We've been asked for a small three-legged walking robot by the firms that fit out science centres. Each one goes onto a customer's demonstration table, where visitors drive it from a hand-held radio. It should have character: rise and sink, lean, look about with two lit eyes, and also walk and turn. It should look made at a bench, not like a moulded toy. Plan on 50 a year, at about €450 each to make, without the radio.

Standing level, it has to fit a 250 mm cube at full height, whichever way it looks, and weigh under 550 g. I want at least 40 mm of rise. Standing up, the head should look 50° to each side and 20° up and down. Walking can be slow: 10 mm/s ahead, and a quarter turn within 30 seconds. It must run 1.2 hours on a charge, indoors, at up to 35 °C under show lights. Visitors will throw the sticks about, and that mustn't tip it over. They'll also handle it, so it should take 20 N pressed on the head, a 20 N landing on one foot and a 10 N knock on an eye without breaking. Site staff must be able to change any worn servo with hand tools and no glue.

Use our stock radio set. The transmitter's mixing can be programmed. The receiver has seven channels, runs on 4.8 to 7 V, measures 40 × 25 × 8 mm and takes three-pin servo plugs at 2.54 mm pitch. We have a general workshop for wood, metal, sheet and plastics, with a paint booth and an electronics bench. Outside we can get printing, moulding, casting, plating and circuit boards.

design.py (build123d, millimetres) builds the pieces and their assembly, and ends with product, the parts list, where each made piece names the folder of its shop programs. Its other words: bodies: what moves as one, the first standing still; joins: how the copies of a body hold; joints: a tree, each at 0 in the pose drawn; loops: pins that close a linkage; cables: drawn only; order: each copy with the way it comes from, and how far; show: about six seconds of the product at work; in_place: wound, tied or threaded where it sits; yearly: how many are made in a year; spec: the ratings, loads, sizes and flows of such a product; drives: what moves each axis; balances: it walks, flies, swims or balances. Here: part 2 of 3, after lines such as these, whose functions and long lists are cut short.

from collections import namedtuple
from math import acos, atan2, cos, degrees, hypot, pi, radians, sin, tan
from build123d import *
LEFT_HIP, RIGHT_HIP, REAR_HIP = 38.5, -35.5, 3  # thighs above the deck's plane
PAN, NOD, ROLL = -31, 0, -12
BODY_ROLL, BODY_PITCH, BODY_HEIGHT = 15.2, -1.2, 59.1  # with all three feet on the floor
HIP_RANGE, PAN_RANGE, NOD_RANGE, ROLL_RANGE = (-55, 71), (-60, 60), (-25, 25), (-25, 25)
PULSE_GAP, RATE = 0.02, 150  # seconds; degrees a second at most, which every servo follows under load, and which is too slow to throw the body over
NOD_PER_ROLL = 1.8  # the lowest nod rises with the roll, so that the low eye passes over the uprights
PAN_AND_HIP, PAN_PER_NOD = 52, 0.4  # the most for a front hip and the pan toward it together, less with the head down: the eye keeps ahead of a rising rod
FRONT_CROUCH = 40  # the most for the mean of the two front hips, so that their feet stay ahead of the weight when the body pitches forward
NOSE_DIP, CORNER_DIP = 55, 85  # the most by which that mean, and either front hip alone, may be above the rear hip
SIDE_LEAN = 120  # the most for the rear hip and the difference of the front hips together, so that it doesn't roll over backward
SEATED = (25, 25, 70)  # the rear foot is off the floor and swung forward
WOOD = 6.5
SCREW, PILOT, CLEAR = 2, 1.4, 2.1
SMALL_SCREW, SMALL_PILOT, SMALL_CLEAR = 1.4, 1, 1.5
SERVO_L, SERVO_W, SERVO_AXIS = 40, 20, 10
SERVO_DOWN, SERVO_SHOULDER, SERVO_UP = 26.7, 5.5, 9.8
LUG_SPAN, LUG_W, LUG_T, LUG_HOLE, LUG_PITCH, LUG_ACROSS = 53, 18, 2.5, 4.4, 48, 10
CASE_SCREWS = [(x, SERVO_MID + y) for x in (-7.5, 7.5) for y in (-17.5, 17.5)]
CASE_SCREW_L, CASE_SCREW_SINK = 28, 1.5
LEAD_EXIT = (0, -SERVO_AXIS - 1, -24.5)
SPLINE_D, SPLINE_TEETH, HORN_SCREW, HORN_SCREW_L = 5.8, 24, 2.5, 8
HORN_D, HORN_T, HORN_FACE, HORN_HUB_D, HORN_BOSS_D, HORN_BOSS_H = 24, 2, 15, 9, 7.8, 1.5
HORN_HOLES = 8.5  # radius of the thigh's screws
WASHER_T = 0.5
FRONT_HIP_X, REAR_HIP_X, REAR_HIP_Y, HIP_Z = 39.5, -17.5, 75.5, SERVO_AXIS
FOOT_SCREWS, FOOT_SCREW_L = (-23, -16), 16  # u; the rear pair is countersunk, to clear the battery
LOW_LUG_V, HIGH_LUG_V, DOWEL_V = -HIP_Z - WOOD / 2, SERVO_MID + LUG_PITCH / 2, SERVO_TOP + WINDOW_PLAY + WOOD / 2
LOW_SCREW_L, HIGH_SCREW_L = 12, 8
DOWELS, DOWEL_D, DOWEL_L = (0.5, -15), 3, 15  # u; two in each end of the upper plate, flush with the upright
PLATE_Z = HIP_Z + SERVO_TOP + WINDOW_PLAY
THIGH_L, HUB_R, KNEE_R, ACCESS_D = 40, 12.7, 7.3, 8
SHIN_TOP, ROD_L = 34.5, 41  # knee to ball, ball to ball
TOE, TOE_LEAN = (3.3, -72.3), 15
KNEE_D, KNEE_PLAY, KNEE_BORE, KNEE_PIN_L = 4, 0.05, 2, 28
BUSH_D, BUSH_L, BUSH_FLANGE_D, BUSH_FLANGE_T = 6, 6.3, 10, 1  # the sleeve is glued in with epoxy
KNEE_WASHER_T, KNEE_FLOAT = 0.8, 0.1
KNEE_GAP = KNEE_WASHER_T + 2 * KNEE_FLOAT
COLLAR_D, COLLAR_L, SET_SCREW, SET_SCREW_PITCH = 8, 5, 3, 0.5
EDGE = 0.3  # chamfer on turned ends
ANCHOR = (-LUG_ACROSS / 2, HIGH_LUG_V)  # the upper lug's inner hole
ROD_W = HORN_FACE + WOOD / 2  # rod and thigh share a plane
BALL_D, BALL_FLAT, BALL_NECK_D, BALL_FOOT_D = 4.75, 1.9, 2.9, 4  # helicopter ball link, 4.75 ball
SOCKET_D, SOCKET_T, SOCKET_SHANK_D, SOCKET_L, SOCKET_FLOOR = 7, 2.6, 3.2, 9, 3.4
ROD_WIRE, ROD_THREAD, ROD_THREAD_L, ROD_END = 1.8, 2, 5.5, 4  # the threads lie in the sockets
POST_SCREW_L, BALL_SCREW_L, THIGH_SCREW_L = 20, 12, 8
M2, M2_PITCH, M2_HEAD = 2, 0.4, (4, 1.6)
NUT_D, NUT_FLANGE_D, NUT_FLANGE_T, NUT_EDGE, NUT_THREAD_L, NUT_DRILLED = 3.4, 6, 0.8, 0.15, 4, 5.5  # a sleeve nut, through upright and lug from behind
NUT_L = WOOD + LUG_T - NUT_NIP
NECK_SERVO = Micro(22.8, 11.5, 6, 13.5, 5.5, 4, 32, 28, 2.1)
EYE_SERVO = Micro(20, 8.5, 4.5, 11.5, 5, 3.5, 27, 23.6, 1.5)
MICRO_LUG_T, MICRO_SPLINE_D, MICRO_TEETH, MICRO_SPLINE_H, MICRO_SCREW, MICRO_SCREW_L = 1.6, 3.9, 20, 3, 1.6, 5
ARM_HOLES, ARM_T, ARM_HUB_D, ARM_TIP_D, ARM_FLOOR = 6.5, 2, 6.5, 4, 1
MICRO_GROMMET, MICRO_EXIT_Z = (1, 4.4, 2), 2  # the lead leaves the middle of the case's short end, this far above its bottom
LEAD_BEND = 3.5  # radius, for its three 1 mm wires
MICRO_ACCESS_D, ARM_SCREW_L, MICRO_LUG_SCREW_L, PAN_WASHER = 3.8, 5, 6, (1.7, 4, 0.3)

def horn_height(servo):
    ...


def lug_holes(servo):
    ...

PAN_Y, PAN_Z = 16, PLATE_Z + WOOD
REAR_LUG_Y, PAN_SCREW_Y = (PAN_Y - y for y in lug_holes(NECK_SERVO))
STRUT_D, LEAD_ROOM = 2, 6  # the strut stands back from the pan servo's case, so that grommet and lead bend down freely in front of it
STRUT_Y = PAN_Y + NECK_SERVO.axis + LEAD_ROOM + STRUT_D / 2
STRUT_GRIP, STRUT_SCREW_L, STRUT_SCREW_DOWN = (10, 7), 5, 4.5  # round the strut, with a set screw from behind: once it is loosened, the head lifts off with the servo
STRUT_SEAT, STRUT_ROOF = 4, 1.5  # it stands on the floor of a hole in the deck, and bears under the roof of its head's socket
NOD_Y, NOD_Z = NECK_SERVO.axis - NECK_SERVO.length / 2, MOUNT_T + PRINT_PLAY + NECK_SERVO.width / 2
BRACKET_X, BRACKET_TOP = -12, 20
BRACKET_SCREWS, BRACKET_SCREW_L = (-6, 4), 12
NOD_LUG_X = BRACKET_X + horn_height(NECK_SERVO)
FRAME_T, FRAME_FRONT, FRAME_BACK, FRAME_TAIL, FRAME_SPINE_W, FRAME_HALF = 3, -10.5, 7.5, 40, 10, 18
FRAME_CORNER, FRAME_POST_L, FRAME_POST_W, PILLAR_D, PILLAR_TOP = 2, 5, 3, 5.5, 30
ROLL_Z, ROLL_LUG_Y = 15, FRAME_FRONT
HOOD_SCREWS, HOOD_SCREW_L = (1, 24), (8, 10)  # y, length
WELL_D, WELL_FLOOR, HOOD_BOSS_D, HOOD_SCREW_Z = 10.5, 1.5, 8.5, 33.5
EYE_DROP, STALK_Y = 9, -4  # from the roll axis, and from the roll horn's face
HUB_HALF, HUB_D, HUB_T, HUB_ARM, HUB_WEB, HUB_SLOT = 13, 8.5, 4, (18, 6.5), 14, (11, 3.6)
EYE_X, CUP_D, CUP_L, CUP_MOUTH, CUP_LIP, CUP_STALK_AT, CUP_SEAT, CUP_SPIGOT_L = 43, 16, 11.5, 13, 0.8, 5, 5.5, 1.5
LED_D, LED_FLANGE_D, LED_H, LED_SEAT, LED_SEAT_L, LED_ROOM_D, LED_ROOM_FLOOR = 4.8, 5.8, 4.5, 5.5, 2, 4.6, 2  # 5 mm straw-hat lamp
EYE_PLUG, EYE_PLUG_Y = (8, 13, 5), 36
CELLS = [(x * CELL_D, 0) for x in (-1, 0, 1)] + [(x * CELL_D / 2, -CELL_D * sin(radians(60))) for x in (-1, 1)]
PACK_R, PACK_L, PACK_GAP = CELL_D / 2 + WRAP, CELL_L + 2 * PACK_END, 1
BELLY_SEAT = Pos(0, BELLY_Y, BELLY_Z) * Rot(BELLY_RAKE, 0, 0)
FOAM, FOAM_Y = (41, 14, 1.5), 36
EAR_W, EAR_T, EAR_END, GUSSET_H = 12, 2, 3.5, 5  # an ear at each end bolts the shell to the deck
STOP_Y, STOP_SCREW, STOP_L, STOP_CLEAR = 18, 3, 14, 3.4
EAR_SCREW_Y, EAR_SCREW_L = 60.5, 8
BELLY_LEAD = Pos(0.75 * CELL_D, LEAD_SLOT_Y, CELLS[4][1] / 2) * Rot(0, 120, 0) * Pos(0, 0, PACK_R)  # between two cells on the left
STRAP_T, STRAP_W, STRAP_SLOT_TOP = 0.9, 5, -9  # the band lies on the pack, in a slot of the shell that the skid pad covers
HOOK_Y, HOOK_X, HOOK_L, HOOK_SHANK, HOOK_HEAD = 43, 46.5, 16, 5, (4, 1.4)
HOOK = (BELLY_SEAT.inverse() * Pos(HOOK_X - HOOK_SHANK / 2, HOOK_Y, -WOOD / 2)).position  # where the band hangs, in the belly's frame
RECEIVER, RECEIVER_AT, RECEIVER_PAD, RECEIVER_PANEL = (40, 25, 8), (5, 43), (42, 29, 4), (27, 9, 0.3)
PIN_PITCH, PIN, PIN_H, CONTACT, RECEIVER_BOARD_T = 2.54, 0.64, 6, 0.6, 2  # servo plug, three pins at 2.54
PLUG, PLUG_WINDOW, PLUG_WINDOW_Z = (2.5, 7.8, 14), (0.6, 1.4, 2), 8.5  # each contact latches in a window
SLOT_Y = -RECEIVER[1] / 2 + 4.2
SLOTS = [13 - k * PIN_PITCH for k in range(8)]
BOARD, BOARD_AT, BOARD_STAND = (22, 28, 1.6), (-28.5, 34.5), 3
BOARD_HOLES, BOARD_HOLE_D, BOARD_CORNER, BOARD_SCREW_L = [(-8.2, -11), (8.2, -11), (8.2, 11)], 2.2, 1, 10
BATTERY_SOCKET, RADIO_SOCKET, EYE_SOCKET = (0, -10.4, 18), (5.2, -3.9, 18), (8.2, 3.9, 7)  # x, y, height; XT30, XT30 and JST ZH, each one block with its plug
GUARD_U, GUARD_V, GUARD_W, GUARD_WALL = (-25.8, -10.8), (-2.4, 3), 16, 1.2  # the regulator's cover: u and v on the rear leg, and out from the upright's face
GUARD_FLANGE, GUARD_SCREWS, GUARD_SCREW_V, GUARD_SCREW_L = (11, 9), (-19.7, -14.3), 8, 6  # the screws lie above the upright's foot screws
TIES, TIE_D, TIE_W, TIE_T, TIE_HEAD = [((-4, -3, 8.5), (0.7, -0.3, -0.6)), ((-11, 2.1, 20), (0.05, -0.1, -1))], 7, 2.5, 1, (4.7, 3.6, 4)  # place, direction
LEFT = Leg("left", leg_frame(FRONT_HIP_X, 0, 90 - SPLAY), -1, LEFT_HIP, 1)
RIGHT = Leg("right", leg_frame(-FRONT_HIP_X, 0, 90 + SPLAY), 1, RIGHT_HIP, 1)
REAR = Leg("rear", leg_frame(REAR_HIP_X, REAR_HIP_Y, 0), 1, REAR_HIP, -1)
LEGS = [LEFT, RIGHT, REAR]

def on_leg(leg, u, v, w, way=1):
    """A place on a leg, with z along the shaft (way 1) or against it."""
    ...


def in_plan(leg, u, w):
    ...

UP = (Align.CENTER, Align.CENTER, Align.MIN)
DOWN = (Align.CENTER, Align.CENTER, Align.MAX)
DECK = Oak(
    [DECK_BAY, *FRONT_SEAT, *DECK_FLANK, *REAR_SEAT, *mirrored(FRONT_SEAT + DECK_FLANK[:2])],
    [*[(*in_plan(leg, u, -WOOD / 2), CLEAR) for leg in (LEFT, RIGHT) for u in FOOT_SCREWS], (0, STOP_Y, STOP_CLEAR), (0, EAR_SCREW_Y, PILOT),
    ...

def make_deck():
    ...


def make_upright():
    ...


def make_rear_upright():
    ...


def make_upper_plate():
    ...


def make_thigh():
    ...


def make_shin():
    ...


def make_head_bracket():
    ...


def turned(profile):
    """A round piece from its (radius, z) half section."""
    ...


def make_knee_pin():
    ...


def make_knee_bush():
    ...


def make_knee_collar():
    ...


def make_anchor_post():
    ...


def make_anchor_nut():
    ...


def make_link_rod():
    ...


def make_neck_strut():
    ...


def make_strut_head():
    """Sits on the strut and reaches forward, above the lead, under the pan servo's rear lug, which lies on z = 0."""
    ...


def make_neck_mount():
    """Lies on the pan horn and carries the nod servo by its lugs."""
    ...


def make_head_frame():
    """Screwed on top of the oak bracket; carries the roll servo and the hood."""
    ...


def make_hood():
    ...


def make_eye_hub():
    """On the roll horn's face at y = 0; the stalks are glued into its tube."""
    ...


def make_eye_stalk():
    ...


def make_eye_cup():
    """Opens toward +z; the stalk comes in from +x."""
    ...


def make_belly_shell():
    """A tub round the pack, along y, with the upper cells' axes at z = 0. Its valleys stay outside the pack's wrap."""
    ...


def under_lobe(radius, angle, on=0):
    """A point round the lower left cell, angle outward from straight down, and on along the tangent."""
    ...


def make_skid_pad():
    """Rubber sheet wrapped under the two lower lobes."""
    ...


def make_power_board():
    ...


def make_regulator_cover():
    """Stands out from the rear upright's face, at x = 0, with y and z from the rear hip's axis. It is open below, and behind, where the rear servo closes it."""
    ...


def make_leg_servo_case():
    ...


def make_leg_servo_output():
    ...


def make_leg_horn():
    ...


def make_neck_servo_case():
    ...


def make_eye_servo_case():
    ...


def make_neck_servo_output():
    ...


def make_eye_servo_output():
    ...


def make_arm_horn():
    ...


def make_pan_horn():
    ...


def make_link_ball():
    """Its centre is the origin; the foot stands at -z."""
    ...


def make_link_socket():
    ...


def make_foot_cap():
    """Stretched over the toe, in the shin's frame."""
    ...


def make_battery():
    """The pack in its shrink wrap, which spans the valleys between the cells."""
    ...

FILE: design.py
def make_strap():
    """A rubber band hooked on the two side screws; both strands pass under the pack, above the skid pad."""
    hook = (HOOK.X, HOOK.Z)
    x, z = CELLS[4]
    inner = PACK_R
    wrap = degrees(atan2(hook[1] - z, hook[0] - x) + pi / 2 - acos((inner + STRAP_T / 2) / hypot(hook[0] - x, hook[1] - z)))
    run = (hypot(hook[0] - x, hook[1] - z) ** 2 - (inner + STRAP_T / 2) ** 2) ** 0.5
    with BuildPart() as strap:
        with BuildSketch(Plane.XZ):
            with BuildLine():
                for r in (inner, inner + STRAP_T):
                    Line((0, z - r), under_lobe(r, 0))
                    ThreePointArc(under_lobe(r, 0), under_lobe(r, wrap / 2), under_lobe(r, wrap))
                    Line(under_lobe(r, wrap), under_lobe(r, wrap, run + 3.3))
                Line((0, z - inner), (0, z - inner - STRAP_T))
                Line(under_lobe(inner, wrap, run + 3.3), under_lobe(inner + STRAP_T, wrap, run + 3.3))
            make_face()
            mirror(about=Plane.YZ)
        extrude(amount=STRAP_W / 2, both=True)
        with BuildSketch(Plane.YZ):
            with Locations((0, hook[1] + SCREW / 2 - HOOK_X)):
                SlotOverall(2 * HOOK_X, SCREW, rotation=90)
        extrude(amount=2 * HOOK_X, both=True, mode=Mode.SUBTRACT)
    return strap.part


def make_receiver_board():
    with BuildPart() as board:
        Box(*RECEIVER[:2], RECEIVER_BOARD_T, align=UP)
        with Locations(*[(x, SLOT_Y + k * PIN_PITCH, RECEIVER_BOARD_T) for x in SLOTS for k in (-1, 0, 1)]):
            Box(PIN, PIN, PIN_H, align=UP)
    return board.part


def make_receiver_cover():
    with BuildPart() as cover:
        with Locations((0, RECEIVER[1] / 2, RECEIVER_BOARD_T)):
            Box(RECEIVER[0], RECEIVER[1] - PLUG[1] - 0.6, RECEIVER[2] - RECEIVER_BOARD_T, align=(Align.CENTER, Align.MAX, Align.MIN))
        fillet(cover.edges().group_by(Axis.Z)[-1] + cover.edges().filter_by(Axis.Z), 1.5)
        with Locations(cover.faces().sort_by(Axis.Z)[-1].center()):
            Box(*RECEIVER_PANEL, align=DOWN, mode=Mode.SUBTRACT)
    return cover.part


def make_plug():
    with BuildPart() as plug:
        Box(*PLUG, align=UP)
        chamfer(plug.edges().filter_by(Axis.Z).group_by(Axis.X)[0], 0.6)  # the key
        with GridLocations(0, PIN_PITCH, 1, 3):
            Box(CONTACT, CONTACT, PIN_H + 1, align=UP, mode=Mode.SUBTRACT)
        with Locations(*[(PLUG[0] / 2, k * PIN_PITCH, PLUG_WINDOW_Z) for k in (-1, 0, 1)]):
            Box(*PLUG_WINDOW, align=(Align.MAX, Align.CENTER, Align.CENTER), mode=Mode.SUBTRACT)
    return plug.part


def make_eye_plug():
    with BuildPart() as pair:
        Box(*EYE_PLUG, align=UP)
        with Locations((0, 0, EYE_PLUG[2])):
            Box(EYE_PLUG[0] / 2, EYE_PLUG[1] / 2, 0.8, align=UP)  # latch
        for side in (-1, 1):
            with Locations((0, side * EYE_PLUG[1] / 2, EYE_PLUG[2] / 2)):
                Box(EYE_PLUG[0] - 1.6, 2, EYE_PLUG[2] - 1.6, mode=Mode.SUBTRACT)
    return pair.part


def make_led():
    with BuildPart() as led:
        Cylinder(LED_D / 2, LED_H, align=UP)
        fillet(led.edges().sort_by(Axis.Z)[-1], LED_D / 2 - 0.2)
        Cylinder(LED_FLANGE_D / 2, 1, align=UP)
        with GridLocations(0, PIN_PITCH, 1, 2):
            Box(0.5, 0.5, 2, align=DOWN)
    return led.part


def make_cable_tie():
    with BuildPart() as tie:
        Cylinder(TIE_D / 2 + TIE_T, TIE_W)
        with Locations((0, TIE_D / 2, 0)):
            Box(*TIE_HEAD, align=(Align.CENTER, Align.MIN, Align.CENTER))
        Hole(TIE_D / 2)
    return tie.part


def make_pad(length, width, thickness):
    with BuildPart() as pad:
        with BuildSketch():
            RectangleRounded(length, width, 3)
        extrude(amount=thickness)
    return pad.part


def make_dowel():
    with BuildPart() as dowel:
        Cylinder(DOWEL_D / 2, DOWEL_L, align=DOWN)
        chamfer(dowel.edges().filter_by(GeomType.CIRCLE), EDGE)
    return dowel.part


def make_ring(bore, outside, height):
    with BuildPart() as ring:
        Cylinder(outside / 2, height, align=UP)
        Hole(bore / 2)
    return ring.part


def make_nut(thread, flats, height):
    with BuildPart() as nut:
        with BuildSketch():
            RegularPolygon(flats / 2, 6, major_radius=False)
            Circle(thread / 2, mode=Mode.SUBTRACT)
        extrude(amount=height)
    return nut.part


def make_screw(d, length, head=None, point=True, sunk=False):
    """Cross-recessed, with a pan head (diameter, height) or a countersunk one."""
    head_d, head_h = head or (1.9 * d, 0.83 * d)
    tip = [(0, -length), (0.1 * d, -length), (d / 2, (1.2 if sunk else 0.8) * d - length)] if point else [(0, -length), (0.38 * d, -length), (d / 2, 0.12 * d - length)]
    top = [(d / 2, -d / 2), (d, 0), (0, 0)] if sunk else [(d / 2, 0), (head_d / 2, 0), (head_d / 2, 0.5 * head_h), (0.44 * head_d, 0.8 * head_h), (0.3 * head_d, head_h), (0, head_h)]
    with BuildPart() as screw:
        add(turned(tip + top))
        with Locations((0, 0, top[-1][1])):
            for turn in (0, 90):
                Box(1.1 * d, 0.26 * d, 0.4 * d, rotation=(0, 0, turn), align=DOWN, mode=Mode.SUBTRACT)
    return screw.part


def make_set_screw(length=SET_SCREW):
    with BuildPart() as screw:
        Cylinder(SET_SCREW / 2, length, align=DOWN)
        chamfer(screw.edges().sort_by(Axis.Z)[0], 0.35)
        with BuildSketch():
            RegularPolygon(0.75, 6, major_radius=False)
        extrude(amount=-1.2, mode=Mode.SUBTRACT)
    return screw.part


# Where things stand

STANCE = Pos(0, 0, BODY_HEIGHT) * Rot(BODY_PITCH, BODY_ROLL, 0)
PAN_SERVO = STANCE * Pos(0, PAN_Y, PAN_Z) * Rot(0, 0, -90)
NECK = STANCE * Pos(0, PAN_Y, PAN_Z + horn_height(NECK_SERVO)) * Rot(0, 0, PAN)
NOD_SERVO = NECK * Location(Plane((NOD_LUG_X, NOD_Y, NOD_Z), x_dir=(0, 1, 0), z_dir=(-1, 0, 0)))
HEAD = NECK * Pos(0, NOD_Y, NOD_Z) * Rot(NOD, 0, 0)
NOD_HORN = HEAD * Location(Plane((BRACKET_X, 0, 0), x_dir=(0, 0, 1), z_dir=(-1, 0, 0)))
ROLL_SERVO = HEAD * Pos(0, ROLL_LUG_Y, ROLL_Z) * Rot(90, 0, 0)
EYE_BAR = HEAD * Pos(0, ROLL_LUG_Y - horn_height(EYE_SERVO), ROLL_Z) * Rot(0, ROLL, 0)
ROLL_HORN = EYE_BAR * Rot(90, 0, 0)
BELLY = STANCE * BELLY_SEAT
RADIO = STANCE * Pos(*RECEIVER_AT, RECEIVER_PAD[2])
POWER = STANCE * Pos(*BOARD_AT, BOARD_STAND)
OVER = Rot(180, 0, 0)


def knee(leg):
    return THIGH_L * cos(radians(leg.hip)), THIGH_L * sin(radians(leg.hip))


def shin_angle(leg):
    """The four-bar: the direction from the knee to the shin's ball."""
    u, v = ANCHOR[0] - knee(leg)[0], ANCHOR[1] - knee(leg)[1]
    return degrees(atan2(v, u) % (2 * pi) - acos((SHIN_TOP**2 + u * u + v * v - ROD_L**2) / (2 * SHIN_TOP * hypot(u, v))))


def shin_ball(leg):
    return knee(leg)[0] + SHIN_TOP * cos(radians(shin_angle(leg))), knee(leg)[1] + SHIN_TOP * sin(radians(shin_angle(leg)))


def rod_angle(leg):
    return degrees(atan2(shin_ball(leg)[1] - ANCHOR[1], shin_ball(leg)[0] - ANCHOR[0]))


def place(leg, u, v, w, way=1):
    return STANCE * on_leg(leg, u, v, w, way)


def flat(leg, u, v, w, angle=0):
    """For a flat piece: x outward, turned up by angle."""
    return place(leg, u, v, w, leg.hand) * Rot(0, 0, angle)


def shaft(leg):
    return place(leg, 0, 0, 0) * Rot(0, 0, leg.hand * leg.hip)


def shin_place(leg):
    return flat(leg, *knee(leg), ROD_W + leg.shin_side * (WOOD + KNEE_GAP), shin_angle(leg) - 90)


def on_knee(leg, side, out):
    """On the knee's axis, out from the washer, on the thigh's side (-1) or the shin's (1)."""
    return place(leg, *knee(leg), ROD_W + leg.shin_side * ((WOOD + KNEE_GAP) / 2 + side * out), side * leg.shin_side)


def on_rod(leg, along):
    return flat(leg, *ANCHOR, ROD_W, rod_angle(leg)) * Pos(along, 0, 0)


def on_ball(leg, out):
    return place(leg, *shin_ball(leg), ROD_W - leg.shin_side * out, -leg.shin_side)


def eye_place(side):
    return EYE_BAR * Location(Plane((side * EYE_X, STALK_Y + CUP_STALK_AT, -EYE_DROP), x_dir=(-side, 0, 0), z_dir=(0, -1, 0)))


BUSH_OUT = KNEE_GAP / 2 + WOOD
COLLAR_OUT = BUSH_OUT + BUSH_FLANGE_T + KNEE_FLOAT
SIDES = (-1, 1)
LUG_SCREWS = [(leg, side * LUG_ACROSS / 2, v) for leg in LEGS for side, v in ((-1, LOW_LUG_V), (1, LOW_LUG_V), (1, HIGH_LUG_V))]
MICRO_HORNS = [NECK, NOD_HORN, ROLL_HORN]

if __name__ == "__main__":
    upright, thigh, shin, foot_cap = make_upright(), make_thigh(), make_shin(), make_foot_cap()
    servo_case, servo_shaft, leg_horn = make_leg_servo_case(), make_leg_servo_output(), make_leg_horn()
    pin, bush, collar, post, rod = make_knee_pin(), make_knee_bush(), make_knee_collar(), make_anchor_post(), make_link_rod()
    ball, socket, set_screw, plug, led = make_link_ball(), make_link_socket(), make_set_screw(), make_plug(), make_led()
    neck_case, neck_shaft, arm_horn, stalk, cup = make_neck_servo_case(), make_neck_servo_output(), make_arm_horn(), make_eye_stalk(), make_eye_cup()
    tapping = {length: make_screw(SCREW, length) for length in (6, 8, 10, 12, 16, 28)}
    small = {length: make_screw(SMALL_SCREW, length) for length in (ARM_SCREW_L, MICRO_LUG_SCREW_L)}
    horn_screw, micro_screw = make_screw(HORN_SCREW, HORN_SCREW_L, (5, 2.1), point=False), make_screw(MICRO_SCREW, MICRO_SCREW_L, (3.2, 1.3), point=False)
    post_screw = make_screw(M2, POST_SCREW_L, M2_HEAD, point=False)
    sunk_screw, hook_screw, anchor_nut, dowel = make_screw(SCREW, FOOT_SCREW_L, sunk=True), make_screw(SCREW, HOOK_L, HOOK_HEAD), make_anchor_nut(), make_dowel()
    lug_washer, knee_washer, spacer = make_ring(2.7, 6, WASHER_T), make_ring(4.3, 9, KNEE_WASHER_T), make_ring(2.2, 4, BOARD_STAND)

    assembly = Compound(children=[
        STANCE * Pos(0, 0, -WOOD / 2) * make_deck(),  # Deck-1
        *[flat(leg, 0, 0, -WOOD / 2) * upright for leg in (LEFT, RIGHT)],  # Upright
        flat(REAR, 0, 0, -WOOD / 2) * make_rear_upright(),  # Rear upright-1
        *[STANCE * Pos(*in_plan(leg, u, -WOOD / 2), -WOOD) * OVER * tapping[FOOT_SCREW_L] for leg in (LEFT, RIGHT) for u in FOOT_SCREWS],  # Upright screw
        *[STANCE * Pos(x, y, -WOOD) * OVER * sunk_screw for x, y in DECK.sunk_holes],  # Rear upright screw
        *[place(leg, *ANCHOR, -WOOD, -1) * anchor_nut for leg in LEGS],  # Anchor nut
        STANCE * Pos(0, 0, PLATE_Z + WOOD / 2) * make_upper_plate(),  # Upper plate-1
        *[place(leg, u, DOWEL_V, 0) * dowel for leg in (LEFT, RIGHT) for u in DOWELS],  # Dowel
        *[place(leg, 0, 0, 0) * servo_case for leg in LEGS],  # Leg servo case
        *[place(leg, x, y, CASE_SCREW_SINK - SERVO_DOWN, -1) * tapping[CASE_SCREW_L] for leg in LEGS for x, y in CASE_SCREWS],  # Leg servo case screw
        *[shaft(leg) * servo_shaft for leg in LEGS],  # Leg servo output
        *[place(leg, u, v, LUG_T) * lug_washer for leg, u, v in LUG_SCREWS],  # Lug washer
        *[place(leg, side * LUG_ACROSS / 2, LOW_LUG_V, LUG_T + WASHER_T) * tapping[LOW_SCREW_L] for leg in LEGS for side in SIDES],  # Low lug screw
        *[place(leg, LUG_ACROSS / 2, HIGH_LUG_V, LUG_T + WASHER_T) * tapping[HIGH_SCREW_L] for leg in LEGS],  # High lug screw
        *[shaft(leg) * leg_horn for leg in LEGS],  # Leg horn
        *[place(leg, 0, 0, HORN_FACE + HORN_BOSS_H) * horn_screw for leg in LEGS],  # Leg horn screw
        *[flat(leg, 0, 0, ROD_W, leg.hip) * thigh for leg in LEGS],  # Thigh
        *[shaft(leg) * Pos(side * HORN_HOLES, 0, HORN_FACE - HORN_T) * OVER * tapping[THIGH_SCREW_L] for leg in LEGS for side in SIDES],  # Thigh screw
        *[shin_place(leg) * shin for leg in LEGS],  # Shin
        *[shin_place(leg) * foot_cap for leg in LEGS],  # Foot cap
        *[on_knee(leg, 1, 0) * pin for leg in LEGS],  # Knee pin
        *[on_knee(leg, 1, -KNEE_WASHER_T / 2) * knee_washer for leg in LEGS],  # Knee washer
        *[on_knee(leg, side, BUSH_OUT) * bush for leg in LEGS for side in SIDES],  # Knee bush
        *[on_knee(leg, side, COLLAR_OUT) * Rot(0, 0, -90) * collar for leg in LEGS for side in SIDES],  # Knee collar
        *[on_knee(leg, side, COLLAR_OUT + COLLAR_L / 2) * Rot(90, 0, 0) * Pos(0, 0, (KNEE_D - KNEE_PLAY) / 2 + SET_SCREW) * set_screw for leg in LEGS for side in SIDES],  # Set screw
        *[place(leg, *ANCHOR, LUG_T) * post for leg in LEGS],  # Anchor post
        *[spot * ball for leg in LEGS for spot in (place(leg, *ANCHOR, ROD_W), on_ball(leg, 0))],  # Link ball
        *[spot * socket for leg in LEGS for spot in (on_rod(leg, 0), on_rod(leg, ROD_L) * Rot(0, 0, 180))],  # Link socket
        *[on_rod(leg, ROD_L / 2) * Rot(0, 90, 0) * rod for leg in LEGS],  # Link rod
        *[place(leg, *ANCHOR, ROD_W + BALL_FLAT) * post_screw for leg in LEGS],  # Post screw
        *[on_ball(leg, BALL_FLAT) * tapping[BALL_SCREW_L] for leg in LEGS],  # Ball screw
        *[spot * neck_case for spot in (PAN_SERVO, NOD_SERVO)],  # Neck servo case
        *[spot * Pos(0, 0, -horn_height(NECK_SERVO)) * neck_shaft for spot in MICRO_HORNS[:2]],  # Neck servo output
        ROLL_SERVO * make_eye_servo_case(),  # Eye servo case-1
        ROLL_HORN * Pos(0, 0, -horn_height(EYE_SERVO)) * make_eye_servo_output(),  # Eye servo output-1
        NECK * make_pan_horn(),  # Pan horn-1
        *[spot * arm_horn for spot in MICRO_HORNS[1:]],  # Arm horn
        *[spot * micro_screw for spot in MICRO_HORNS],  # Arm horn screw
        *[spot * Pos(side * ARM_HOLES, 0, -ARM_T) * OVER * small[ARM_SCREW_L] for spot in MICRO_HORNS for side in SIDES],  # Arm screw
        STANCE * Pos(0, PAN_SCREW_Y, PAN_Z + MICRO_LUG_T) * make_ring(*PAN_WASHER),  # Pan washer-1
        STANCE * Pos(0, PAN_SCREW_Y, PAN_Z + MICRO_LUG_T + PAN_WASHER[2]) * small[MICRO_LUG_SCREW_L],  # Micro lug screw-1
        *[ROLL_SERVO * Pos(x, 0, MICRO_LUG_T) * small[MICRO_LUG_SCREW_L] for x in lug_holes(EYE_SERVO)],  # Micro lug screw
        *[NOD_SERVO * Pos(x, 0, MICRO_LUG_T) * tapping[MICRO_LUG_SCREW_L] for x in lug_holes(NECK_SERVO)],  # Nod lug screw
        STANCE * Pos(0, STRUT_Y, -STRUT_SEAT) * make_neck_strut(),  # Neck strut-1
        STANCE * Pos(0, STRUT_Y, PAN_Z) * make_strut_head(),  # Strut head-1
        STANCE * Pos(0, REAR_LUG_Y, PAN_Z + MICRO_LUG_T) * tapping[MICRO_LUG_SCREW_L],  # Strut screw-1
        STANCE * Pos(0, STRUT_Y + STRUT_D / 2 + STRUT_SCREW_L, PAN_Z - STRUT_SCREW_DOWN) * Rot(-90, 0, 0) * make_set_screw(STRUT_SCREW_L),  # Strut set screw-1
        NECK * make_neck_mount(),  # Neck mount-1
        HEAD * Location(Plane.YZ.offset(BRACKET_X - WOOD / 2)) * make_head_bracket(),  # Head bracket-1
        HEAD * make_head_frame(),  # Head frame-1
        *[HEAD * Pos(BRACKET_X - WOOD / 2, y, BRACKET_TOP + FRAME_T) * tapping[BRACKET_SCREW_L] for y in BRACKET_SCREWS],  # Frame screw
        HEAD * make_hood(),  # Hood-1
        HEAD * Pos(0, HOOD_SCREWS[0], PILLAR_TOP + WELL_FLOOR) * tapping[HOOD_SCREW_L[0]],  # Front hood screw-1
        HEAD * Pos(0, HOOD_SCREWS[1], HOOD_SCREW_Z) * make_screw(SCREW, HOOD_SCREW_L[1], sunk=True),  # Rear hood screw-1
        HEAD * Pos(0, EYE_PLUG_Y, BRACKET_TOP + FRAME_T) * Rot(0, 0, 90) * make_eye_plug(),  # Eye plug-1
        EYE_BAR * make_eye_hub(),  # Eye hub-1
        *[EYE_BAR * Pos(side * HUB_HALF, STALK_Y, -EYE_DROP) * Rot(0, 90 * side, 0) * stalk for side in SIDES],  # Eye stalk
        *[eye_place(side) * cup for side in SIDES],  # Eye cup
        *[eye_place(side) * Pos(0, 0, LED_SEAT) * led for side in SIDES],  # LED
        STANCE * Pos(0, FOAM_Y, -WOOD) * OVER * make_pad(*FOAM),  # Battery foam-1
        BELLY * make_battery(),  # Battery-1
        BELLY * make_belly_shell(),  # Belly shell-1
        BELLY * make_skid_pad(),  # Skid pad-1
        BELLY * Pos(0, HOOK.Y, 0) * make_strap(),  # Strap-1
        *[STANCE * Pos(side * HOOK_X, HOOK_Y, -WOOD / 2) * Rot(0, 90 * side, 0) * hook_screw for side in SIDES],  # Hook screw
        STANCE * Pos(0, STOP_Y, 0) * make_screw(STOP_SCREW, STOP_L, (5.6, 2.4), point=False),  # Battery stop-1
        STANCE * Pos(0, STOP_Y, -WOOD - EAR_T) * OVER * make_nut(STOP_SCREW, 5.5, 4),  # Stop nut-1
        STANCE * Pos(0, EAR_SCREW_Y, -WOOD - EAR_T) * OVER * tapping[EAR_SCREW_L],  # Belly screw-1
        RADIO * Pos(0, 2, -RECEIVER_PAD[2]) * make_pad(*RECEIVER_PAD),  # Receiver foam-1
        RADIO * make_receiver_board(),  # Receiver board-1
        RADIO * make_receiver_cover(),  # Receiver cover-1
        *[RADIO * Pos(x, SLOT_Y, RECEIVER_BOARD_T) * plug for x in SLOTS],  # Plug
        POWER * make_power_board(),  # Power board-1
        *[POWER * Pos(x, y, -BOARD_STAND) * spacer for x, y in BOARD_HOLES],  # Board spacer
        *[POWER * Pos(x, y, BOARD[2]) * tapping[BOARD_SCREW_L] for x, y in BOARD_HOLES],  # Board screw
        STANCE * Pos(REAR_HIP_X - WOOD, REAR_HIP_Y, HIP_Z) * make_regulator_cover(),  # Regulator cover-1
        *[place(REAR, u, GUARD_SCREW_V, -WOOD - GUARD_WALL, -1) * tapping[GUARD_SCREW_L] for u in GUARD_SCREWS],  # Regulator cover screw
        *[STANCE * Location(Plane(at, z_dir=along)) * make_cable_tie() for at, along in TIES],  # Cable tie
    ])


def copies(piece, *numbers):
    return [f"{piece}-{n}" for n in numbers]


def made(folder, material, finish, **more):
    return {"folder": folder, "material": material, "finish": finish, **more}


def bought(name, material, finish, grams, **more):
    return {"bought": name, "material": material, "finish": finish, "grams": grams, **more}


def tapped(d, pitch, start, end):
    return [{"male": False, "d": d, "pitch": pitch, "from": start, "to": end}]


def point(spot, x=0, y=0, z=0):
    return list((spot * Pos(x, y, z)).position)


def way(spot, x=0, y=0, z=1):
    return list((spot * Pos(x, y, z)).position - spot.position)


def hinge(name, on, moves, spot, axis=(0, 0, 1), travel=None, drawn=0):
    return {"name": name, "type": "hinge", "on": on, "moves": moves, "at": point(spot), "axis": way(spot, *axis), **({"range": [end - drawn for end in travel]} if travel else {})}


def put(names, spot, towards=(0, 0, 1), travel=40):
    return {"put": names, "from": way(spot, *towards), "travel": travel}

def allowed(*sticks):
    """The pose that the sticks ask for, drawn back inside the limits. Pan is positive to the robot's left, nod downward."""
    left, right, rear, pan, nod, roll = (min(max(angle, low), high) for angle, (low, high) in zip(sticks, [HIP_RANGE] * 3 + [PAN_RANGE, NOD_RANGE, ROLL_RANGE]))
    front = (left + right) / 2
    over = max(1, front / FRONT_CROUCH, (front - rear) / NOSE_DIP, (max(left, right) - rear) / CORNER_DIP, (abs(left - right) + rear) / SIDE_LEAN)
    left, right, rear = left / over, right / over, rear / over
    nod = min(nod, NOD_RANGE[1] - NOD_PER_ROLL * abs(roll))
    to_left, to_right = (PAN_AND_HIP - hip - PAN_PER_NOD * nod for hip in (left, right))
    return left, right, rear, min(max(pan, -to_right), to_left), nod, roll


def ramp_time(start, goal):
    return max(PULSE_GAP, *[abs(b - a) / RATE for a, b in zip(start, goal)])


def transmitted(sent, sticks):
    """The angles of the next pulses, after those last sent: all six go in step along the straight line to the allowed pose.
    The limits bound a convex set, so every pose on the way is allowed too, however the sticks are thrown."""
    goal = allowed(*sticks)
    return tuple(a + (b - a) * PULSE_GAP / ramp_time(sent, goal) for a, b in zip(sent, goal))


def stepping(step, sense=1):
    """With the step switch on, the robot sits, and the tilt stick plays whole steps, each pose until it is sent: WALK ahead and TURN to the left, or with sense -1 back and to the right."""
    return [(*hips, 0, 0, 0) for hips in (*step[::sense], SEATED)]


def performed(*sticks):
    names, drawn = [*[f"{leg.name} hip" for leg in LEGS], "pan", "nod", "roll"], (LEFT_HIP, RIGHT_HIP, REAR_HIP, PAN, NOD, ROLL)
    poses = [allowed(*setting) for setting in (drawn, *sticks, drawn)]
    return [{"move": {name: angle - zero for name, angle, zero in zip(names, goal, drawn)}, "seconds": round(ramp_time(start, goal), 2), "steady": True} for start, goal in zip(poses, poses[1:])]


def pair(piece, n):
    return copies(piece, 2 * n - 1, 2 * n)


def upright_steps(n, leg):
    return {"group": f"{leg.name} upright", "steps": [{"put": [UPRIGHTS[n - 1]]}, put([f"Anchor nut-{n}"], place(leg, 0, 0, 0, -1), travel=15)]}


def servo_steps(n, leg):
    hip, lugs = place(leg, 0, 0, 0), range(3 * n - 2, 3 * n + 1)
    return [
        {"put": [f"Leg servo case-{n}", f"Leg servo output-{n}", *copies("Leg servo case screw", *range(4 * n - 3, 4 * n + 1))],
         "path": [way(hip, 0, 0, LUG_T + 0.2), way(hip, leg.hand * SERVO_L, 0, 0)]},  # in from the side, then its lug drops over the anchor nut's sleeve
        put(copies("Lug washer", *lugs), hip), put([*pair("Low lug screw", n), f"High lug screw-{n}"], hip),
    ]


def horn_steps(carrier, horn, n):
    return [{"put": [carrier]}, put([horn], MICRO_HORNS[n - 1], (0, 0, -1)), put(pair("Arm screw", n), MICRO_HORNS[n - 1], (0, 0, -1))]


def leg_steps(n, leg):
    hip, thigh_side, shin_side, link = place(leg, 0, 0, 0), on_knee(leg, -1, 0), on_knee(leg, 1, 0), on_rod(leg, 0)
    (thigh_bush, shin_bush), collars, set_screws = pair("Knee bush", n), pair("Knee collar", n), pair("Set screw", n)
    balls, sockets = pair("Link ball", n), pair("Link socket", n)
    return [
        {"group": f"{leg.name} shin", "steps": [{"put": [f"Shin-{n}"]}, put([shin_bush], shin_side), put([f"Foot cap-{n}"], shin_place(leg) * Rot(0, 0, -TOE_LEAN), (0, -1, 0), 15)]},
        {"group": f"{leg.name} leg", "steps": [
            {"put": [f"Thigh-{n}"]}, put([thigh_bush], thigh_side), put([f"Leg horn-{n}"], hip, (0, 0, -1), 10), put(pair("Thigh screw", n), hip, (0, 0, -1), 15),
            put([f"Knee pin-{n}"], thigh_side), put([f"Knee washer-{n}"], shin_side), put([f"@{leg.name} shin"], shin_side),
            put(collars[:1], thigh_side), put(collars[1:], shin_side), put(set_screws, hip, (0, -1, 0), 8)]},
        put([f"@{leg.name} leg"], hip, travel=8), put([f"Leg horn screw-{n}"], hip, travel=20), put([f"Anchor post-{n}"], hip, travel=10),
        {"group": f"{leg.name} rod", "steps": [{"put": [f"Link rod-{n}"]}, put([sockets[0], balls[0]], link, (-1, 0, 0), 10), put([sockets[1], balls[1]], link, (1, 0, 0), 10)]},
        put([f"@{leg.name} rod"], link, (0, 1, 0), 20), put([f"Post screw-{n}"], hip), put([f"Ball screw-{n}"], on_ball(leg, 0), travel=15),
    ]


OAK = "#8f4a1e stained oak"  # the varnish carries the stain
LEG_SERVO = "hobby servo HS-311, standard 43 g, nylon gears, 0.36 N m at 6 V, 0.8 A"
NECK_SERVO_NAME = "hobby servo sub-micro 8 g, nylon gears, 0.11 N m at 6 V, 0.4 A"
EYE_SERVO_NAME = "hobby servo sub-micro 5 g, nylon gears, 0.08 N m at 6 V, 0.3 A"
BALL_LINK = "helicopter ball link M2 with 4.75 ball"
RADIO_NAME = "7-channel radio receiver, 4.8 to 7 V"
NUMBERED = list(enumerate(LEGS, 1))
UPRIGHTS = [*pair("Upright", 1), "Rear upright-1"]


def tapping_screw(d, length, **more):
    return {"bought": f"TAPPING {d}x{length}", **more}


def micro_thread(servo):
    top = servo.up + servo.boss + MICRO_SPLINE_H
    return tapped(MICRO_SCREW, 0.35, [0, 0, top], [0, 0, top - 5])


FRAMES = {"chassis": STANCE, "neck": NECK, "head": HEAD, "eye bar": EYE_BAR}


def on(body, *points):
    return [(body, Vector(point(FRAMES[body], *p))) for p in points]


def lead(colours, d, route, first, last, across, twist=0):
    """Wires side by side along a route, which starts along first and ends along last; they lie across at the start and twist over the first steps."""
    places = [place for _, place in route]
    ways = [Vector(first), *[(b - a).normalized() + (c - b).normalized() for a, b, c in zip(places, places[1:], places[2:])], Vector(last)]
    wires, across = [[] for _ in colours], Vector(across)
    for k, ((body, at), along) in enumerate(zip(route, ways)):
        along = along.normalized()
        across = (across - along * across.dot(along)).normalized().rotate(Axis((0, 0, 0), along), twist / 2 * (k in (2, 3)))
        for n, wire in enumerate(wires):
            wire.append([body, list(at + across * d * (n - (len(colours) - 1) / 2)), list(along)])
    return [{"d": d, "finish": f"{colour} plastic", "through": wire} for colour, wire in zip(colours, wires)]


def plug_top(slot):
    return RECEIVER_AT[0] + SLOTS[slot], RECEIVER_AT[1] + SLOT_Y, RECEIVER_PAD[2] + RECEIVER_BOARD_T + PLUG[2]


def from_plug(slot, colours, d, route, end, last, twist=90):
    """A lead from the receiver to end, which is (body, place), entering it along last."""
    x, y, top = plug_top(slot)
    start = on("chassis", (x, y, top), (x, y - 7, top + 7))
    return lead(colours, d, [*start, *route, (end[0], end[1].position)], way(STANCE), way(end[1], *last), way(STANCE, 0, 1, 0), twist)


def board_socket(spot):
    return POWER * Pos(spot[0], spot[1], BOARD[2] + spot[2])


def feed_lead(slot, side):
    """One of the two pairs that share the power board's outlet; side 1 arches over the other."""
    (x, y, top), end = plug_top(slot), board_socket(RADIO_SOCKET) * Pos(-1.2 * side, 0, 0)
    route = on("chassis", (x, y, top), (x - 5, y - 0.5, top + 7 + 1.2 * side), (-17 - side, y - 2, top + 8 + 1.2 * side))
    return lead(POWER_PAIR, 1.2, [*route, ("chassis", end.position)], way(STANCE), way(STANCE, 0, 0, -1), way(STANCE, 0, 1, 0))


def micro_exit(spot, servo):
    return spot * Pos(-servo.axis - MICRO_GROMMET[0], 0, MICRO_EXIT_Z - servo.down)


def micro_lead(slot, colours, route, body, spot, servo, bend):
    """A lead that comes along route and round a bend of so many degrees, from the servo's bottom, straight into its grommet."""
    grommet = micro_exit(spot, servo)
    arc = [(body, (grommet * Pos(0, 0, -LEAD_BEND) * Rot(0, -angle, 0) * Pos(0, 0, LEAD_BEND)).position) for angle in range(bend, 0, -45)]
    return from_plug(slot, colours, 1, [*route, *arc], (body, grommet), (1, 0, 0))


def eye_plug_end(side, y=0):
    return on("head", (side * (EYE_PLUG[1] / 2 - 1), EYE_PLUG_Y + y, BRACKET_TOP + FRAME_T + EYE_PLUG[2] / 2))


def lamp_lead(side):
    hub = (0, STALK_Y, -EYE_DROP)
    bar = on("eye bar", *[(side * x, *hub[1:]) for x in (EYE_X - 0.3, HUB_HALF - 3, 6)], (side * 1.3, STALK_Y + 3.5, -EYE_DROP))
    head = on("head", (side - 3, -18, 7.7), (side * 0.6 - 9.7, -12, 11), (side * 0.6 - 10, 0, 10.5), (side - 8, 12, 11), (side, 20, 15), (side + 9, 27, 20), (side + 11, 33 + side, 23.5))
    return lead(("red", "black"), 0.6, bar + head + eye_plug_end(1, 1.5 * side), way(EYE_BAR, -side, 0, 0), way(HEAD, -1, 0, 0), way(EYE_BAR))


HITEC, FUTABA, JR, POWER_PAIR = ("black", "#c8201a", "#f0c020"), ("black", "#c8201a", "white"), ("#4a2410", "#c8201a", "#f08a1e"), ("black", "#d8301a")

# Supply: one regulated rail of 6 V, 3.5 A with all six servos stalled, about 1 A walking. The NiMH pack (10 A) gives 7.25 V when fresh.
#   Battery, with its own 7 A fuse -> battery lead (0.5 mm2, XT30, left plugged in) -> power board: resettable fuse (holds 2 A, trips at 3.5 A)
#   -> main switch (5 A at low voltage; it cuts every drive) -> step-down regulator (4 A), which passes the pack's voltage once that is under 6 V.
#   Switched off, the pack lies on the charge socket at the deck's right edge, and is charged there at up to 1.5 A by a NiMH charger of its own.
#   Power board -> two radio leads (0.33 mm2, 3 A a plug) -> the receiver's battery slot and spare channel; its bus feeds each servo by its own three-wire lead.
#   Receiver channels 1 to 3 -> hip servos (0.8 A each); 4 and 5 -> pan and nod (0.4 A each); 6 -> roll (0.3 A).
#   The controller is the hand-held transmitter: it is supplied with the robot, bound to its receiver and programmed as in transmitted() and stepping()
#   It starts from the angles that it last sent, and the receiver holds them if the signal is lost, so that no servo jumps.
#   Each servo holds its own driver and potentiometer; there are no brakes, other sensors or fans.
#   Power board, 150 ohms each -> eye lead -> plug in the hood's tail -> through the stalks to the two lamps (19 mA each).
#   The head's leads hang untied, and draw their slack from a loop under the hood.
CABLES = [
    *from_plug(3, HITEC, 1.2, on("chassis", (3, 16, 27), (-6, 8, 27), (-11, 3.5, 21), (-9.5, 0.5, 14), (-3, -2.5, 9.5), (5, -9, 4), (10, -14.5, -3), (16.5, -17.3, -6.5)), ("chassis", place(LEFT, *LEAD_EXIT)), (0, 1, 0)),
    *from_plug(2, HITEC, 1.2, on("chassis", (12, 15, 24), (13, 4, 16), (12, -4, 9), (4, -7.5, 3.5), (-5, -9.5, 3.5), (-10.5, -14.5, -2.5), (-16.5, -17.3, -6.5)), ("chassis", place(RIGHT, *LEAD_EXIT)), (0, 1, 0)),
    *from_plug(5, HITEC, 1.2, on("chassis", (4, 15, 20), (3, 5, 10), (-3, -2, 6.4), (-9, -2, 11), (-11.2, 1.3, 19), (-10, -1.5, 27), (-11.5, -3, 34), (-17.5, 2.5, 35), (-14, 11, 33), (-12, 22, 37), (-15, 36, 36),
                                 (-26, 46, 30), (-40, 53, 21), (-47, 60, 3), (-43, 68, -7)), ("chassis", place(REAR, *LEAD_EXIT)), (0, 1, 0)),
    *micro_lead(4, FUTABA, on("chassis", (7.5, 15, 17), (7.5, 6, 14), (8, -1, 21), (6, 2, 29), (1.5, 11, 31.5), (0, 19, 29.7)), "chassis", PAN_SERVO, NECK_SERVO, 180),
    *micro_lead(1, FUTABA, [*on("chassis", (13, 16, 33), (17, 17, 44), (20, 16, 54), (20.5, 10, 62)), *on("neck", (22, -14, 6))], "neck", NOD_SERVO, NECK_SERVO, 90),
    *micro_lead(0, JR, [*on("chassis", (17, 21, 35), (19, 22, 46), (22, 17, 58)), *on("head", (18, 6, -2), (16.5, 9, 6), (13, 17, 12), (6, 15, 16), (-1, 8.5, ROLL_Z))], "head", ROLL_SERVO, EYE_SERVO, 135),
    *feed_lead(6, 1), *feed_lead(7, -1),
    *lead(POWER_PAIR, 1.4, [("chassis", (BELLY * BELLY_LEAD).position), ("chassis", (BELLY * BELLY_LEAD * Pos(0, 0, 7)).position),
                            *on("chassis", (33, 53, -27), (42, 52.5, -18), (50, 47, -8), (52, 35, 2), (44, 29, 12), (28, 25.5, 13), (12, 20, 7), (-2, 16, 7), (-9, 20, 15), (-14, 23.5, 24), (-22.5, 24.1, 28)),
                            ("chassis", board_socket(BATTERY_SOCKET).position)], way(BELLY * BELLY_LEAD), way(STANCE, 0, 0, -1), way(STANCE, 0, 1, 0)),
    *lead(("red", "black") * 2, 0.6, [("chassis", board_socket(EYE_SOCKET).position), *on("chassis", (-19, 38.4, 19), (-12, 37.5, 28), (-8, 34, 38), (-8, 30, 50)),
                                      *on("head", (-6, 18, 0), (-12.5, 14.5, 7), (-15, 20, 15), (-12, 32, 22.5)), *eye_plug_end(-1)], way(STANCE), way(HEAD, 1, 0, 0), way(STANCE, 0, 1, 0)),
    *lamp_lead(-1), *lamp_lead(1),
    *lead(("#303030",), 0.8, on("chassis", (-14, 55.5, 9), (-9, 59, 9), (10, 57.5, 9), (23, 58, 9), (27.5, 64.5, 3), (29, 71, -4), (37, 68, -9), (44, 54, -8), (48, 38, -9)),  # the receiver's aerial
          way(STANCE, 0, 1, 0), way(STANCE, 0.2, -1, 0), way(STANCE)),
]

product = {
    "name": "Three-legged servo walking robot",
    "yearly": 50,
    "pieces": {
        "Deck": made("deck", "oak", OAK),
        "Upright": made("upright", "oak", OAK),
        "Rear upright": made("rear_upright", "oak", OAK),
        "Upper plate": made("upper_plate", "oak", OAK),
        "Thigh": made("thigh", "oak", OAK),
        "Shin": made("shin", "oak", OAK),
        "Head bracket": made("head_bracket", "oak", OAK),
        "Knee pin": made("knee_pin", "stainless steel 304", "stainless steel"),
        "Knee bush": made("knee_bush", "brass C360", "nickel"),
        "Knee collar": made("knee_collar", "brass C360", "nickel", threads=tapped(SET_SCREW, SET_SCREW_PITCH, [COLLAR_D / 2, 0, COLLAR_L / 2], [KNEE_D / 2, 0, COLLAR_L / 2])),
        "Anchor post": made("anchor_post", "aluminium 7075-T6", "aluminium"),
        "Anchor nut": made("anchor_nut", "brass C360", "brass", threads=tapped(M2, M2_PITCH, [0, 0, -NUT_L], [0, 0, NUT_THREAD_L - NUT_L])),
        "Link rod": made("link_rod", "stainless steel 304", "stainless steel"),
        "Neck strut": made("neck_strut", "stainless steel 304", "stainless steel"),
        "Strut head": made("strut_head", "PA12", "black plastic",
                           threads=tapped(SET_SCREW, SET_SCREW_PITCH, [0, STRUT_GRIP[0] - STRUT_GRIP[1] / 2, -STRUT_SCREW_DOWN], [0, STRUT_D / 2, -STRUT_SCREW_DOWN])),
        "Neck mount": made("neck_mount", "PA12", "black plastic"),
        "Head frame": made("head_frame", "PA12", "black plastic"),
        "Hood": made("hood", "PA12", "#202020 paint"),
        "Eye hub": made("eye_hub", "PA12", "#282828 plastic"),
        "Eye stalk": made("eye_stalk", "ABS", "#282828 plastic"),
        "Eye cup": made("eye_cup", "resin", "white plastic", inside="#bcd0ff plastic"),
        "Belly shell": made("belly_shell", "PA12", "black paint"),
        "Skid pad": made("skid_pad", "rubber NR", "black rubber"),  # cut flat and bent as it is glued on, with no heat or form
        "Power board": made("power_board", "FR4", "green"),
        "Regulator cover": made("regulator_cover", "PA12", "black plastic"),
        "Leg servo case": bought(LEG_SERVO, "ABS", "black plastic", 39),
        "Leg servo case screw": bought(LEG_SERVO, "steel", "nickel", 0.6),
        "Leg servo output": bought(LEG_SERVO, "PA6", "white plastic", 1.6, threads=tapped(HORN_SCREW, 0.45, [0, 0, HORN_FACE], [0, 0, HORN_FACE - 7.5])),
        "Leg horn": bought("servo disc horn 24 mm, 24 teeth", "PA6", "white plastic", 1.2),
        "Neck servo case": bought(NECK_SERVO_NAME, "ABS", "black plastic", 7.7),
        "Neck servo output": bought(NECK_SERVO_NAME, "PA6", "white plastic", 0.3, threads=micro_thread(NECK_SERVO)),
        "Eye servo case": bought(EYE_SERVO_NAME, "PC", "#1446b4 plastic", 4.7),
        "Eye servo output": bought(EYE_SERVO_NAME, "PA6", "white plastic", 0.3, threads=micro_thread(EYE_SERVO)),
        "Arm horn": bought("servo double arm 17 mm, 20 teeth", "PA6", "white plastic", 0.2),  # the fitter opens two holes of each horn for the screws
        "Pan horn": bought("servo disc horn 20 mm, 20 teeth", "PA6", "white plastic", 0.7),
        "Link ball": bought(BALL_LINK, "stainless steel 303", "stainless steel", 0.35),
        "Link socket": bought(BALL_LINK, "PA6", "black plastic", 0.15, threads=tapped(ROD_THREAD, 0.4, [SOCKET_L, 0, 0], [SOCKET_FLOOR, 0, 0])),  # sold plain: the rod cuts this thread
        "Foot cap": bought("soft end cap 6 x 9.5", "silicone", "#a39a98 rubber", 0.25),
        "LED": bought("LED 5 mm straw hat, cool white, 3.1 V 20 mA", "epoxy", "#bcd0ff plastic", 0.2),
        "Eye plug": bought("wire-to-wire plug and socket, 4 pins, 1.5 mm pitch, keyed", "PA6", "white plastic", 0.6),
        "Battery": bought("NiMH hump pack, 5 cells 2/3A, 51.3 x 32 x 31, 6 V 1500 mAh, 10 A, with a 7 A resettable fuse strap and an XT30 plug", "steel", "black plastic", 110),
        "Battery foam": bought("self-adhesive foam pad 41 x 14 x 1.5", "foam", "black foam", 0.15),
        "Strap": bought("rubber band 1.5 x 1.1, 76 long laid flat, ozone-proof", "rubber EPDM", "black rubber", 0.3),  # drawn stretched to 120, where it holds the pack against its foam with 3.5 N
        "Hook screw": bought("round-head wood screw DIN 7996 2 x 16, brass, with a plain shank", "brass C260", "brass", 0.45,
                             threads=[{"male": True, "d": SCREW, "pitch": -0.9, "from": [0, 0, -HOOK_SHANK], "to": [0, 0, -HOOK_L]}]),
        "Receiver foam": bought("double-sided foam pad 42 x 29 x 4", "foam", "black foam", 0.4),
        "Receiver board": bought(RADIO_NAME, "FR4", "#1f5a3a plastic", 7),
        "Receiver cover": bought(RADIO_NAME, "PC", "#4a463e plastic", 4),
        "Plug": bought("servo plug, 3 pins, 2.54 mm pitch, keyed, 3 A steady and 5 A peak", "PA6", "black plastic", 0.5),
        "Cable tie": bought("cable tie 2.5 x 100, nylon, 80 N", "PA6", "black plastic", 0.3, flexible=True),
        "Dowel": bought("oak dowel rod 3, cut 15 long", "oak", OAK, 0.07),
        "Pan washer": bought("plain washer M1.6, 1.7 x 4 x 0.3", "steel", "#2f7fc0 paint", 0.03),
        "Board spacer": bought("round spacer M2 x 3, bore 2.2, outside 4, nylon", "PA6", "white plastic", 0.03),
        "Upright screw": tapping_screw(SCREW, FOOT_SCREW_L),
        "Low lug screw": tapping_screw(SCREW, LOW_SCREW_L),
        "High lug screw": tapping_screw(SCREW, HIGH_SCREW_L, finish="blackened steel"),
        "Thigh screw": tapping_screw(SCREW, THIGH_SCREW_L),
        "Ball screw": tapping_screw(SCREW, BALL_SCREW_L),
        "Frame screw": tapping_screw(SCREW, BRACKET_SCREW_L),
        "Front hood screw": tapping_screw(SCREW, HOOD_SCREW_L[0]),
        "Belly screw": tapping_screw(SCREW, EAR_SCREW_L, finish="blackened steel"),
        "Board screw": tapping_screw(SCREW, BOARD_SCREW_L),
        "Regulator cover screw": tapping_screw(SCREW, GUARD_SCREW_L),
        "Arm screw": tapping_screw(SMALL_SCREW, ARM_SCREW_L),
        "Micro lug screw": tapping_screw(SMALL_SCREW, MICRO_LUG_SCREW_L),
        "Nod lug screw": tapping_screw(SCREW, MICRO_LUG_SCREW_L),
        "Strut screw": tapping_screw(SCREW, MICRO_LUG_SCREW_L, finish="blackened steel"),
        "Rear upright screw": {"bought": f"WOOD {SCREW}x{FOOT_SCREW_L}"},
        "Rear hood screw": {"bought": f"WOOD {SCREW}x{HOOD_SCREW_L[1]}", "finish": "blackened steel"},
        "Leg horn screw": {"bought": f"ISO7045 M{HORN_SCREW}x{HORN_SCREW_L}", "finish": "blackened steel"},
        "Arm horn screw": {"bought": f"ISO7045 M{MICRO_SCREW}x{MICRO_SCREW_L}"},
        "Battery stop": {"bought": f"ISO7045 M{STOP_SCREW}x{STOP_L}"},
        "Stop nut": {"bought": "ISO10511 M3"},
        "Post screw": {"bought": f"ISO7045 M{M2}x{POST_SCREW_L}"},
        "Set screw": {"bought": "ISO4026 M3x3", "finish": "blackened steel"},
        "Strut set screw": {"bought": f"ISO4026 M{SET_SCREW}x{STRUT_SCREW_L}", "finish": "blackened steel"},
        "Lug washer": {"bought": "ISO7089 M2.5", "finish": "#2f7fc0 paint"},
        "Knee washer": {"bought": "NYLON M4"},
    },
    "bodies": {  # a knee's pin, collars and washer float in both bushes, and are counted with the thigh
        "chassis": ["Deck-1"],
        **{f"{leg.name} thigh": [*[f"{piece}-{n}" for piece in ("Thigh", "Leg servo output", "Leg horn", "Leg horn screw", "Knee pin", "Knee washer")],
                                 *pair("Thigh screw", n), pair("Knee bush", n)[0], *pair("Knee collar", n), *pair("Set screw", n)] for n, leg in NUMBERED},
        **{f"{leg.name} shin": [f"Shin-{n}", f"Foot cap-{n}", f"Ball screw-{n}", pair("Knee bush", n)[1], pair("Link ball", n)[1]] for n, leg in NUMBERED},
        **{f"{leg.name} rod": [f"Link rod-{n}", *pair("Link socket", n)] for n, leg in NUMBERED},
        "neck": ["Neck mount-1", "Neck servo output-1", "Pan horn-1", "Arm horn screw-1", *pair("Arm screw", 1), "Neck servo case-2", *pair("Nod lug screw", 1)],
        "head": ["Head bracket-1", "Neck servo output-2", "Arm horn-1", "Arm horn screw-2", *pair("Arm screw", 2), "Head frame-1", *pair("Frame screw", 1), "Eye servo case-1",
                 *copies("Micro lug screw", 2, 3), "Eye plug-1", "Hood-1", "Front hood screw-1", "Rear hood screw-1"],
        "eye bar": ["Eye hub-1", "Eye servo output-1", "Arm horn-2", "Arm horn screw-3", *pair("Arm screw", 3), *pair("Eye stalk", 1), *pair("Eye cup", 1), *pair("LED", 1)],
    },
    "joins": [
        *[[upright, other, "glue"] for n, upright in enumerate(UPRIGHTS, 1) for other in ("Deck-1", f"Anchor nut-{n}")],
        *[["Upper plate-1", upright, "glue"] for upright in UPRIGHTS[:2]],
        *[[dowel, other, "glue"] for n in (1, 2) for dowel in pair("Dowel", n) for other in (f"Upright-{n}", "Upper plate-1")],
        *[[bush, f"{link}-{n}", "glue"] for n, _ in NUMBERED for bush, link in zip(pair("Knee bush", n), ("Thigh", "Shin"))],
        *[[f"Foot cap-{n}", f"Shin-{n}", "press"] for n, _ in NUMBERED],  # drawn stretched over the toe
        *[[f"Set screw-{n}", f"Knee collar-{n}", "glue"] for n in range(1, 2 * len(LEGS) + 1)],  # thread locker
        *[[socket, f"Link rod-{n}", "glue"] for n, _ in NUMBERED for socket in pair("Link socket", n)],  # a drop of cyanoacrylate, once the rod's length is set
        *[[f"Eye stalk-{n}", other, "glue"] for n in (1, 2) for other in ("Eye hub-1", f"Eye cup-{n}")],
        *[[f"LED-{n}", f"Eye cup-{n}", "glue"] for n in (1, 2)],  # a dab of hot-melt: a dead lamp is pulled out to the front, with its wires
        ["Eye plug-1", "Head frame-1", "glue"],  # the socket only: the lamps' plug pulls out of it
        ["Neck strut-1", "Deck-1", "glue"],
        ["Strut set screw-1", "Strut head-1", "press"],  # its thread is tapped tight in the nylon, which locks it without glue
        ["Battery foam-1", "Deck-1", "glue"],  # its own adhesive, as on the receiver's pad
        ["Skid pad-1", "Belly shell-1", "glue"],
        *[["Strap-1", other, "tie"] for other in ("Battery-1", *pair("Hook screw", 1))],  # hooked and stretched, with no knot
        ["Receiver foam-1", "Deck-1", "glue"],
        ["Receiver board-1", "Receiver foam-1", "glue"],
        *[[f"Plug-{n}", "Receiver board-1", "press"] for n, _ in enumerate(SLOTS, 1)],  # held by its contact springs
    ],
    "joints": [  # each range is that joint's own; how they may be combined is set in allowed(), and how fast in transmitted()
        *[joint for leg in LEGS for joint in (
            hinge(f"{leg.name} hip", "chassis", f"{leg.name} thigh", flat(leg, 0, 0, SERVO_UP), travel=HIP_RANGE, drawn=leg.hip),
            hinge(f"{leg.name} knee", f"{leg.name} thigh", f"{leg.name} shin", shin_place(leg)),
            hinge(f"{leg.name} rod", "chassis", f"{leg.name} rod", on_rod(leg, 0)))],  # a ball joint that only swings in the leg's plane
        hinge("pan", "chassis", "neck", NECK * Pos(0, 0, -5), travel=PAN_RANGE, drawn=PAN),
        hinge("nod", "neck", "head", HEAD * Pos(BRACKET_X + 5, 0, 0), (1, 0, 0), NOD_RANGE, NOD),
        hinge("roll", "head", "eye bar", EYE_BAR * Pos(0, 5, 0), (0, 1, 0), ROLL_RANGE, ROLL),
    ],
    "loops": [{"between": [f"{leg.name} rod", f"{leg.name} shin"], "type": "ball", "at": point(on_ball(leg, 0)), "axis": way(on_ball(leg, 0))} for leg in LEGS],
    "drives": [  # peak is the stall torque at 6 V, rated a third of it
        *[{"joint": f"{leg.name} hip", "by": [f"Leg servo case-{n}", f"Leg servo output-{n}"], "rated": 0.12, "peak": 0.36, "speed": 400, "brake": False} for n, leg in NUMBERED],
        *[{"joint": joint, "by": [f"Neck servo case-{n}", f"Neck servo output-{n}"], "rated": 0.035, "peak": 0.11, "speed": 500, "brake": False} for n, joint in enumerate(("pan", "nod"), 1)],
        {"joint": "roll", "by": ["Eye servo case-1", "Eye servo output-1"], "rated": 0.025, "peak": 0.08, "speed": 600, "brake": False},
    ],
    "balances": True,
    "cables": CABLES,
    "order": [
        {"put": ["Deck-1"]},
        *[upright_steps(n, leg) for n, leg in NUMBERED],
        {"group": "arch", "steps": [  # the dowels hold the plate and both front uprights in place while they go into the deck's housings
            {"put": ["Upper plate-1"]},
            *[step for n, leg in NUMBERED[:2] for step in (put(pair("Dowel", n), place(leg, 0, 0, 0), travel=15), put([f"@{leg.name} upright"], place(leg, 0, 0, 0), travel=15))]]},
        put(["@arch"], STANCE), put(copies("Upright screw", 1, 2, 3, 4), STANCE, (0, 0, -1)),
        put(["@rear upright"], STANCE), put(pair("Rear upright screw", 1), STANCE, (0, 0, -1)),
        *[step for n, leg in NUMBERED for step in servo_steps(n, leg)],
        put(["Hook screw-1"], STANCE, (-1, 0, 0)), put(["Hook screw-2"], STANCE, (1, 0, 0)), put(["Battery foam-1"], STANCE, (0, 0, -1)),
        {"group": "belly", "steps": [{"put": ["Belly shell-1"]}, put(["Skid pad-1"], BELLY, (0, 0, -1)), put(["Battery-1"], BELLY)]},
        put(["Battery stop-1"], STANCE), put(["@belly"], STANCE, (0, 0, -1), 20), put(["Stop nut-1", "Belly screw-1"], STANCE, (0, 0, -1)),
        {"put": ["Strap-1"], "in_place": "threaded"},  # drawn through its slot and stretched from hook to hook
        put(copies("Board spacer", 1, 2, 3), STANCE), put(["Power board-1"], STANCE), put(copies("Board screw", 1, 2, 3), STANCE),
        put(["Regulator cover-1"], STANCE, (-1, 0, 0)), put(pair("Regulator cover screw", 1), STANCE, (-1, 0, 0)),
        put(["Neck strut-1"], STANCE), put(["Receiver foam-1"], STANCE), put(["Receiver board-1", "Receiver cover-1"], STANCE), *[put([f"Plug-{n}"], STANCE) for n, _ in enumerate(SLOTS, 1)],
        {"group": "pan servo", "steps": [  # the strut's head is screwed on first, so that the lead never has to pass it
            {"put": ["Neck servo case-1", "Neck servo output-1"]}, put(["Strut head-1"], STANCE, (0, 1, 0), 10), put(["Strut screw-1"], STANCE)]},
        put(["@pan servo"], STANCE), put(["Pan washer-1"], STANCE), put(["Micro lug screw-1"], STANCE), put(["Strut set screw-1"], STANCE, (0, 1, 0), 8),
        *[step for n, leg in NUMBERED for step in leg_steps(n, leg)],
        {"group": "mount", "steps": horn_steps("Neck mount-1", "Pan horn-1", 1)}, put(["@mount"], NECK), put(["Arm horn screw-1"], NECK),
        put(["Neck servo case-2", "Neck servo output-2"], NECK), put(pair("Nod lug screw", 1), NOD_SERVO),
        {"group": "bracket", "steps": horn_steps("Head bracket-1", "Arm horn-1", 2)},
        put(["@bracket"], NOD_HORN), put(["Arm horn screw-2"], NOD_HORN),
        {"group": "frame", "steps": [  # the roll servo goes up between the posts, with its lead behind them
            {"put": ["Head frame-1"]}, put(["Eye servo case-1", "Eye servo output-1"], HEAD, (0, 0, -1), 15), put(copies("Micro lug screw", 2, 3), ROLL_SERVO)]},
        put(["@frame"], HEAD), put(pair("Frame screw", 1), HEAD), put(["Eye plug-1"], HEAD),
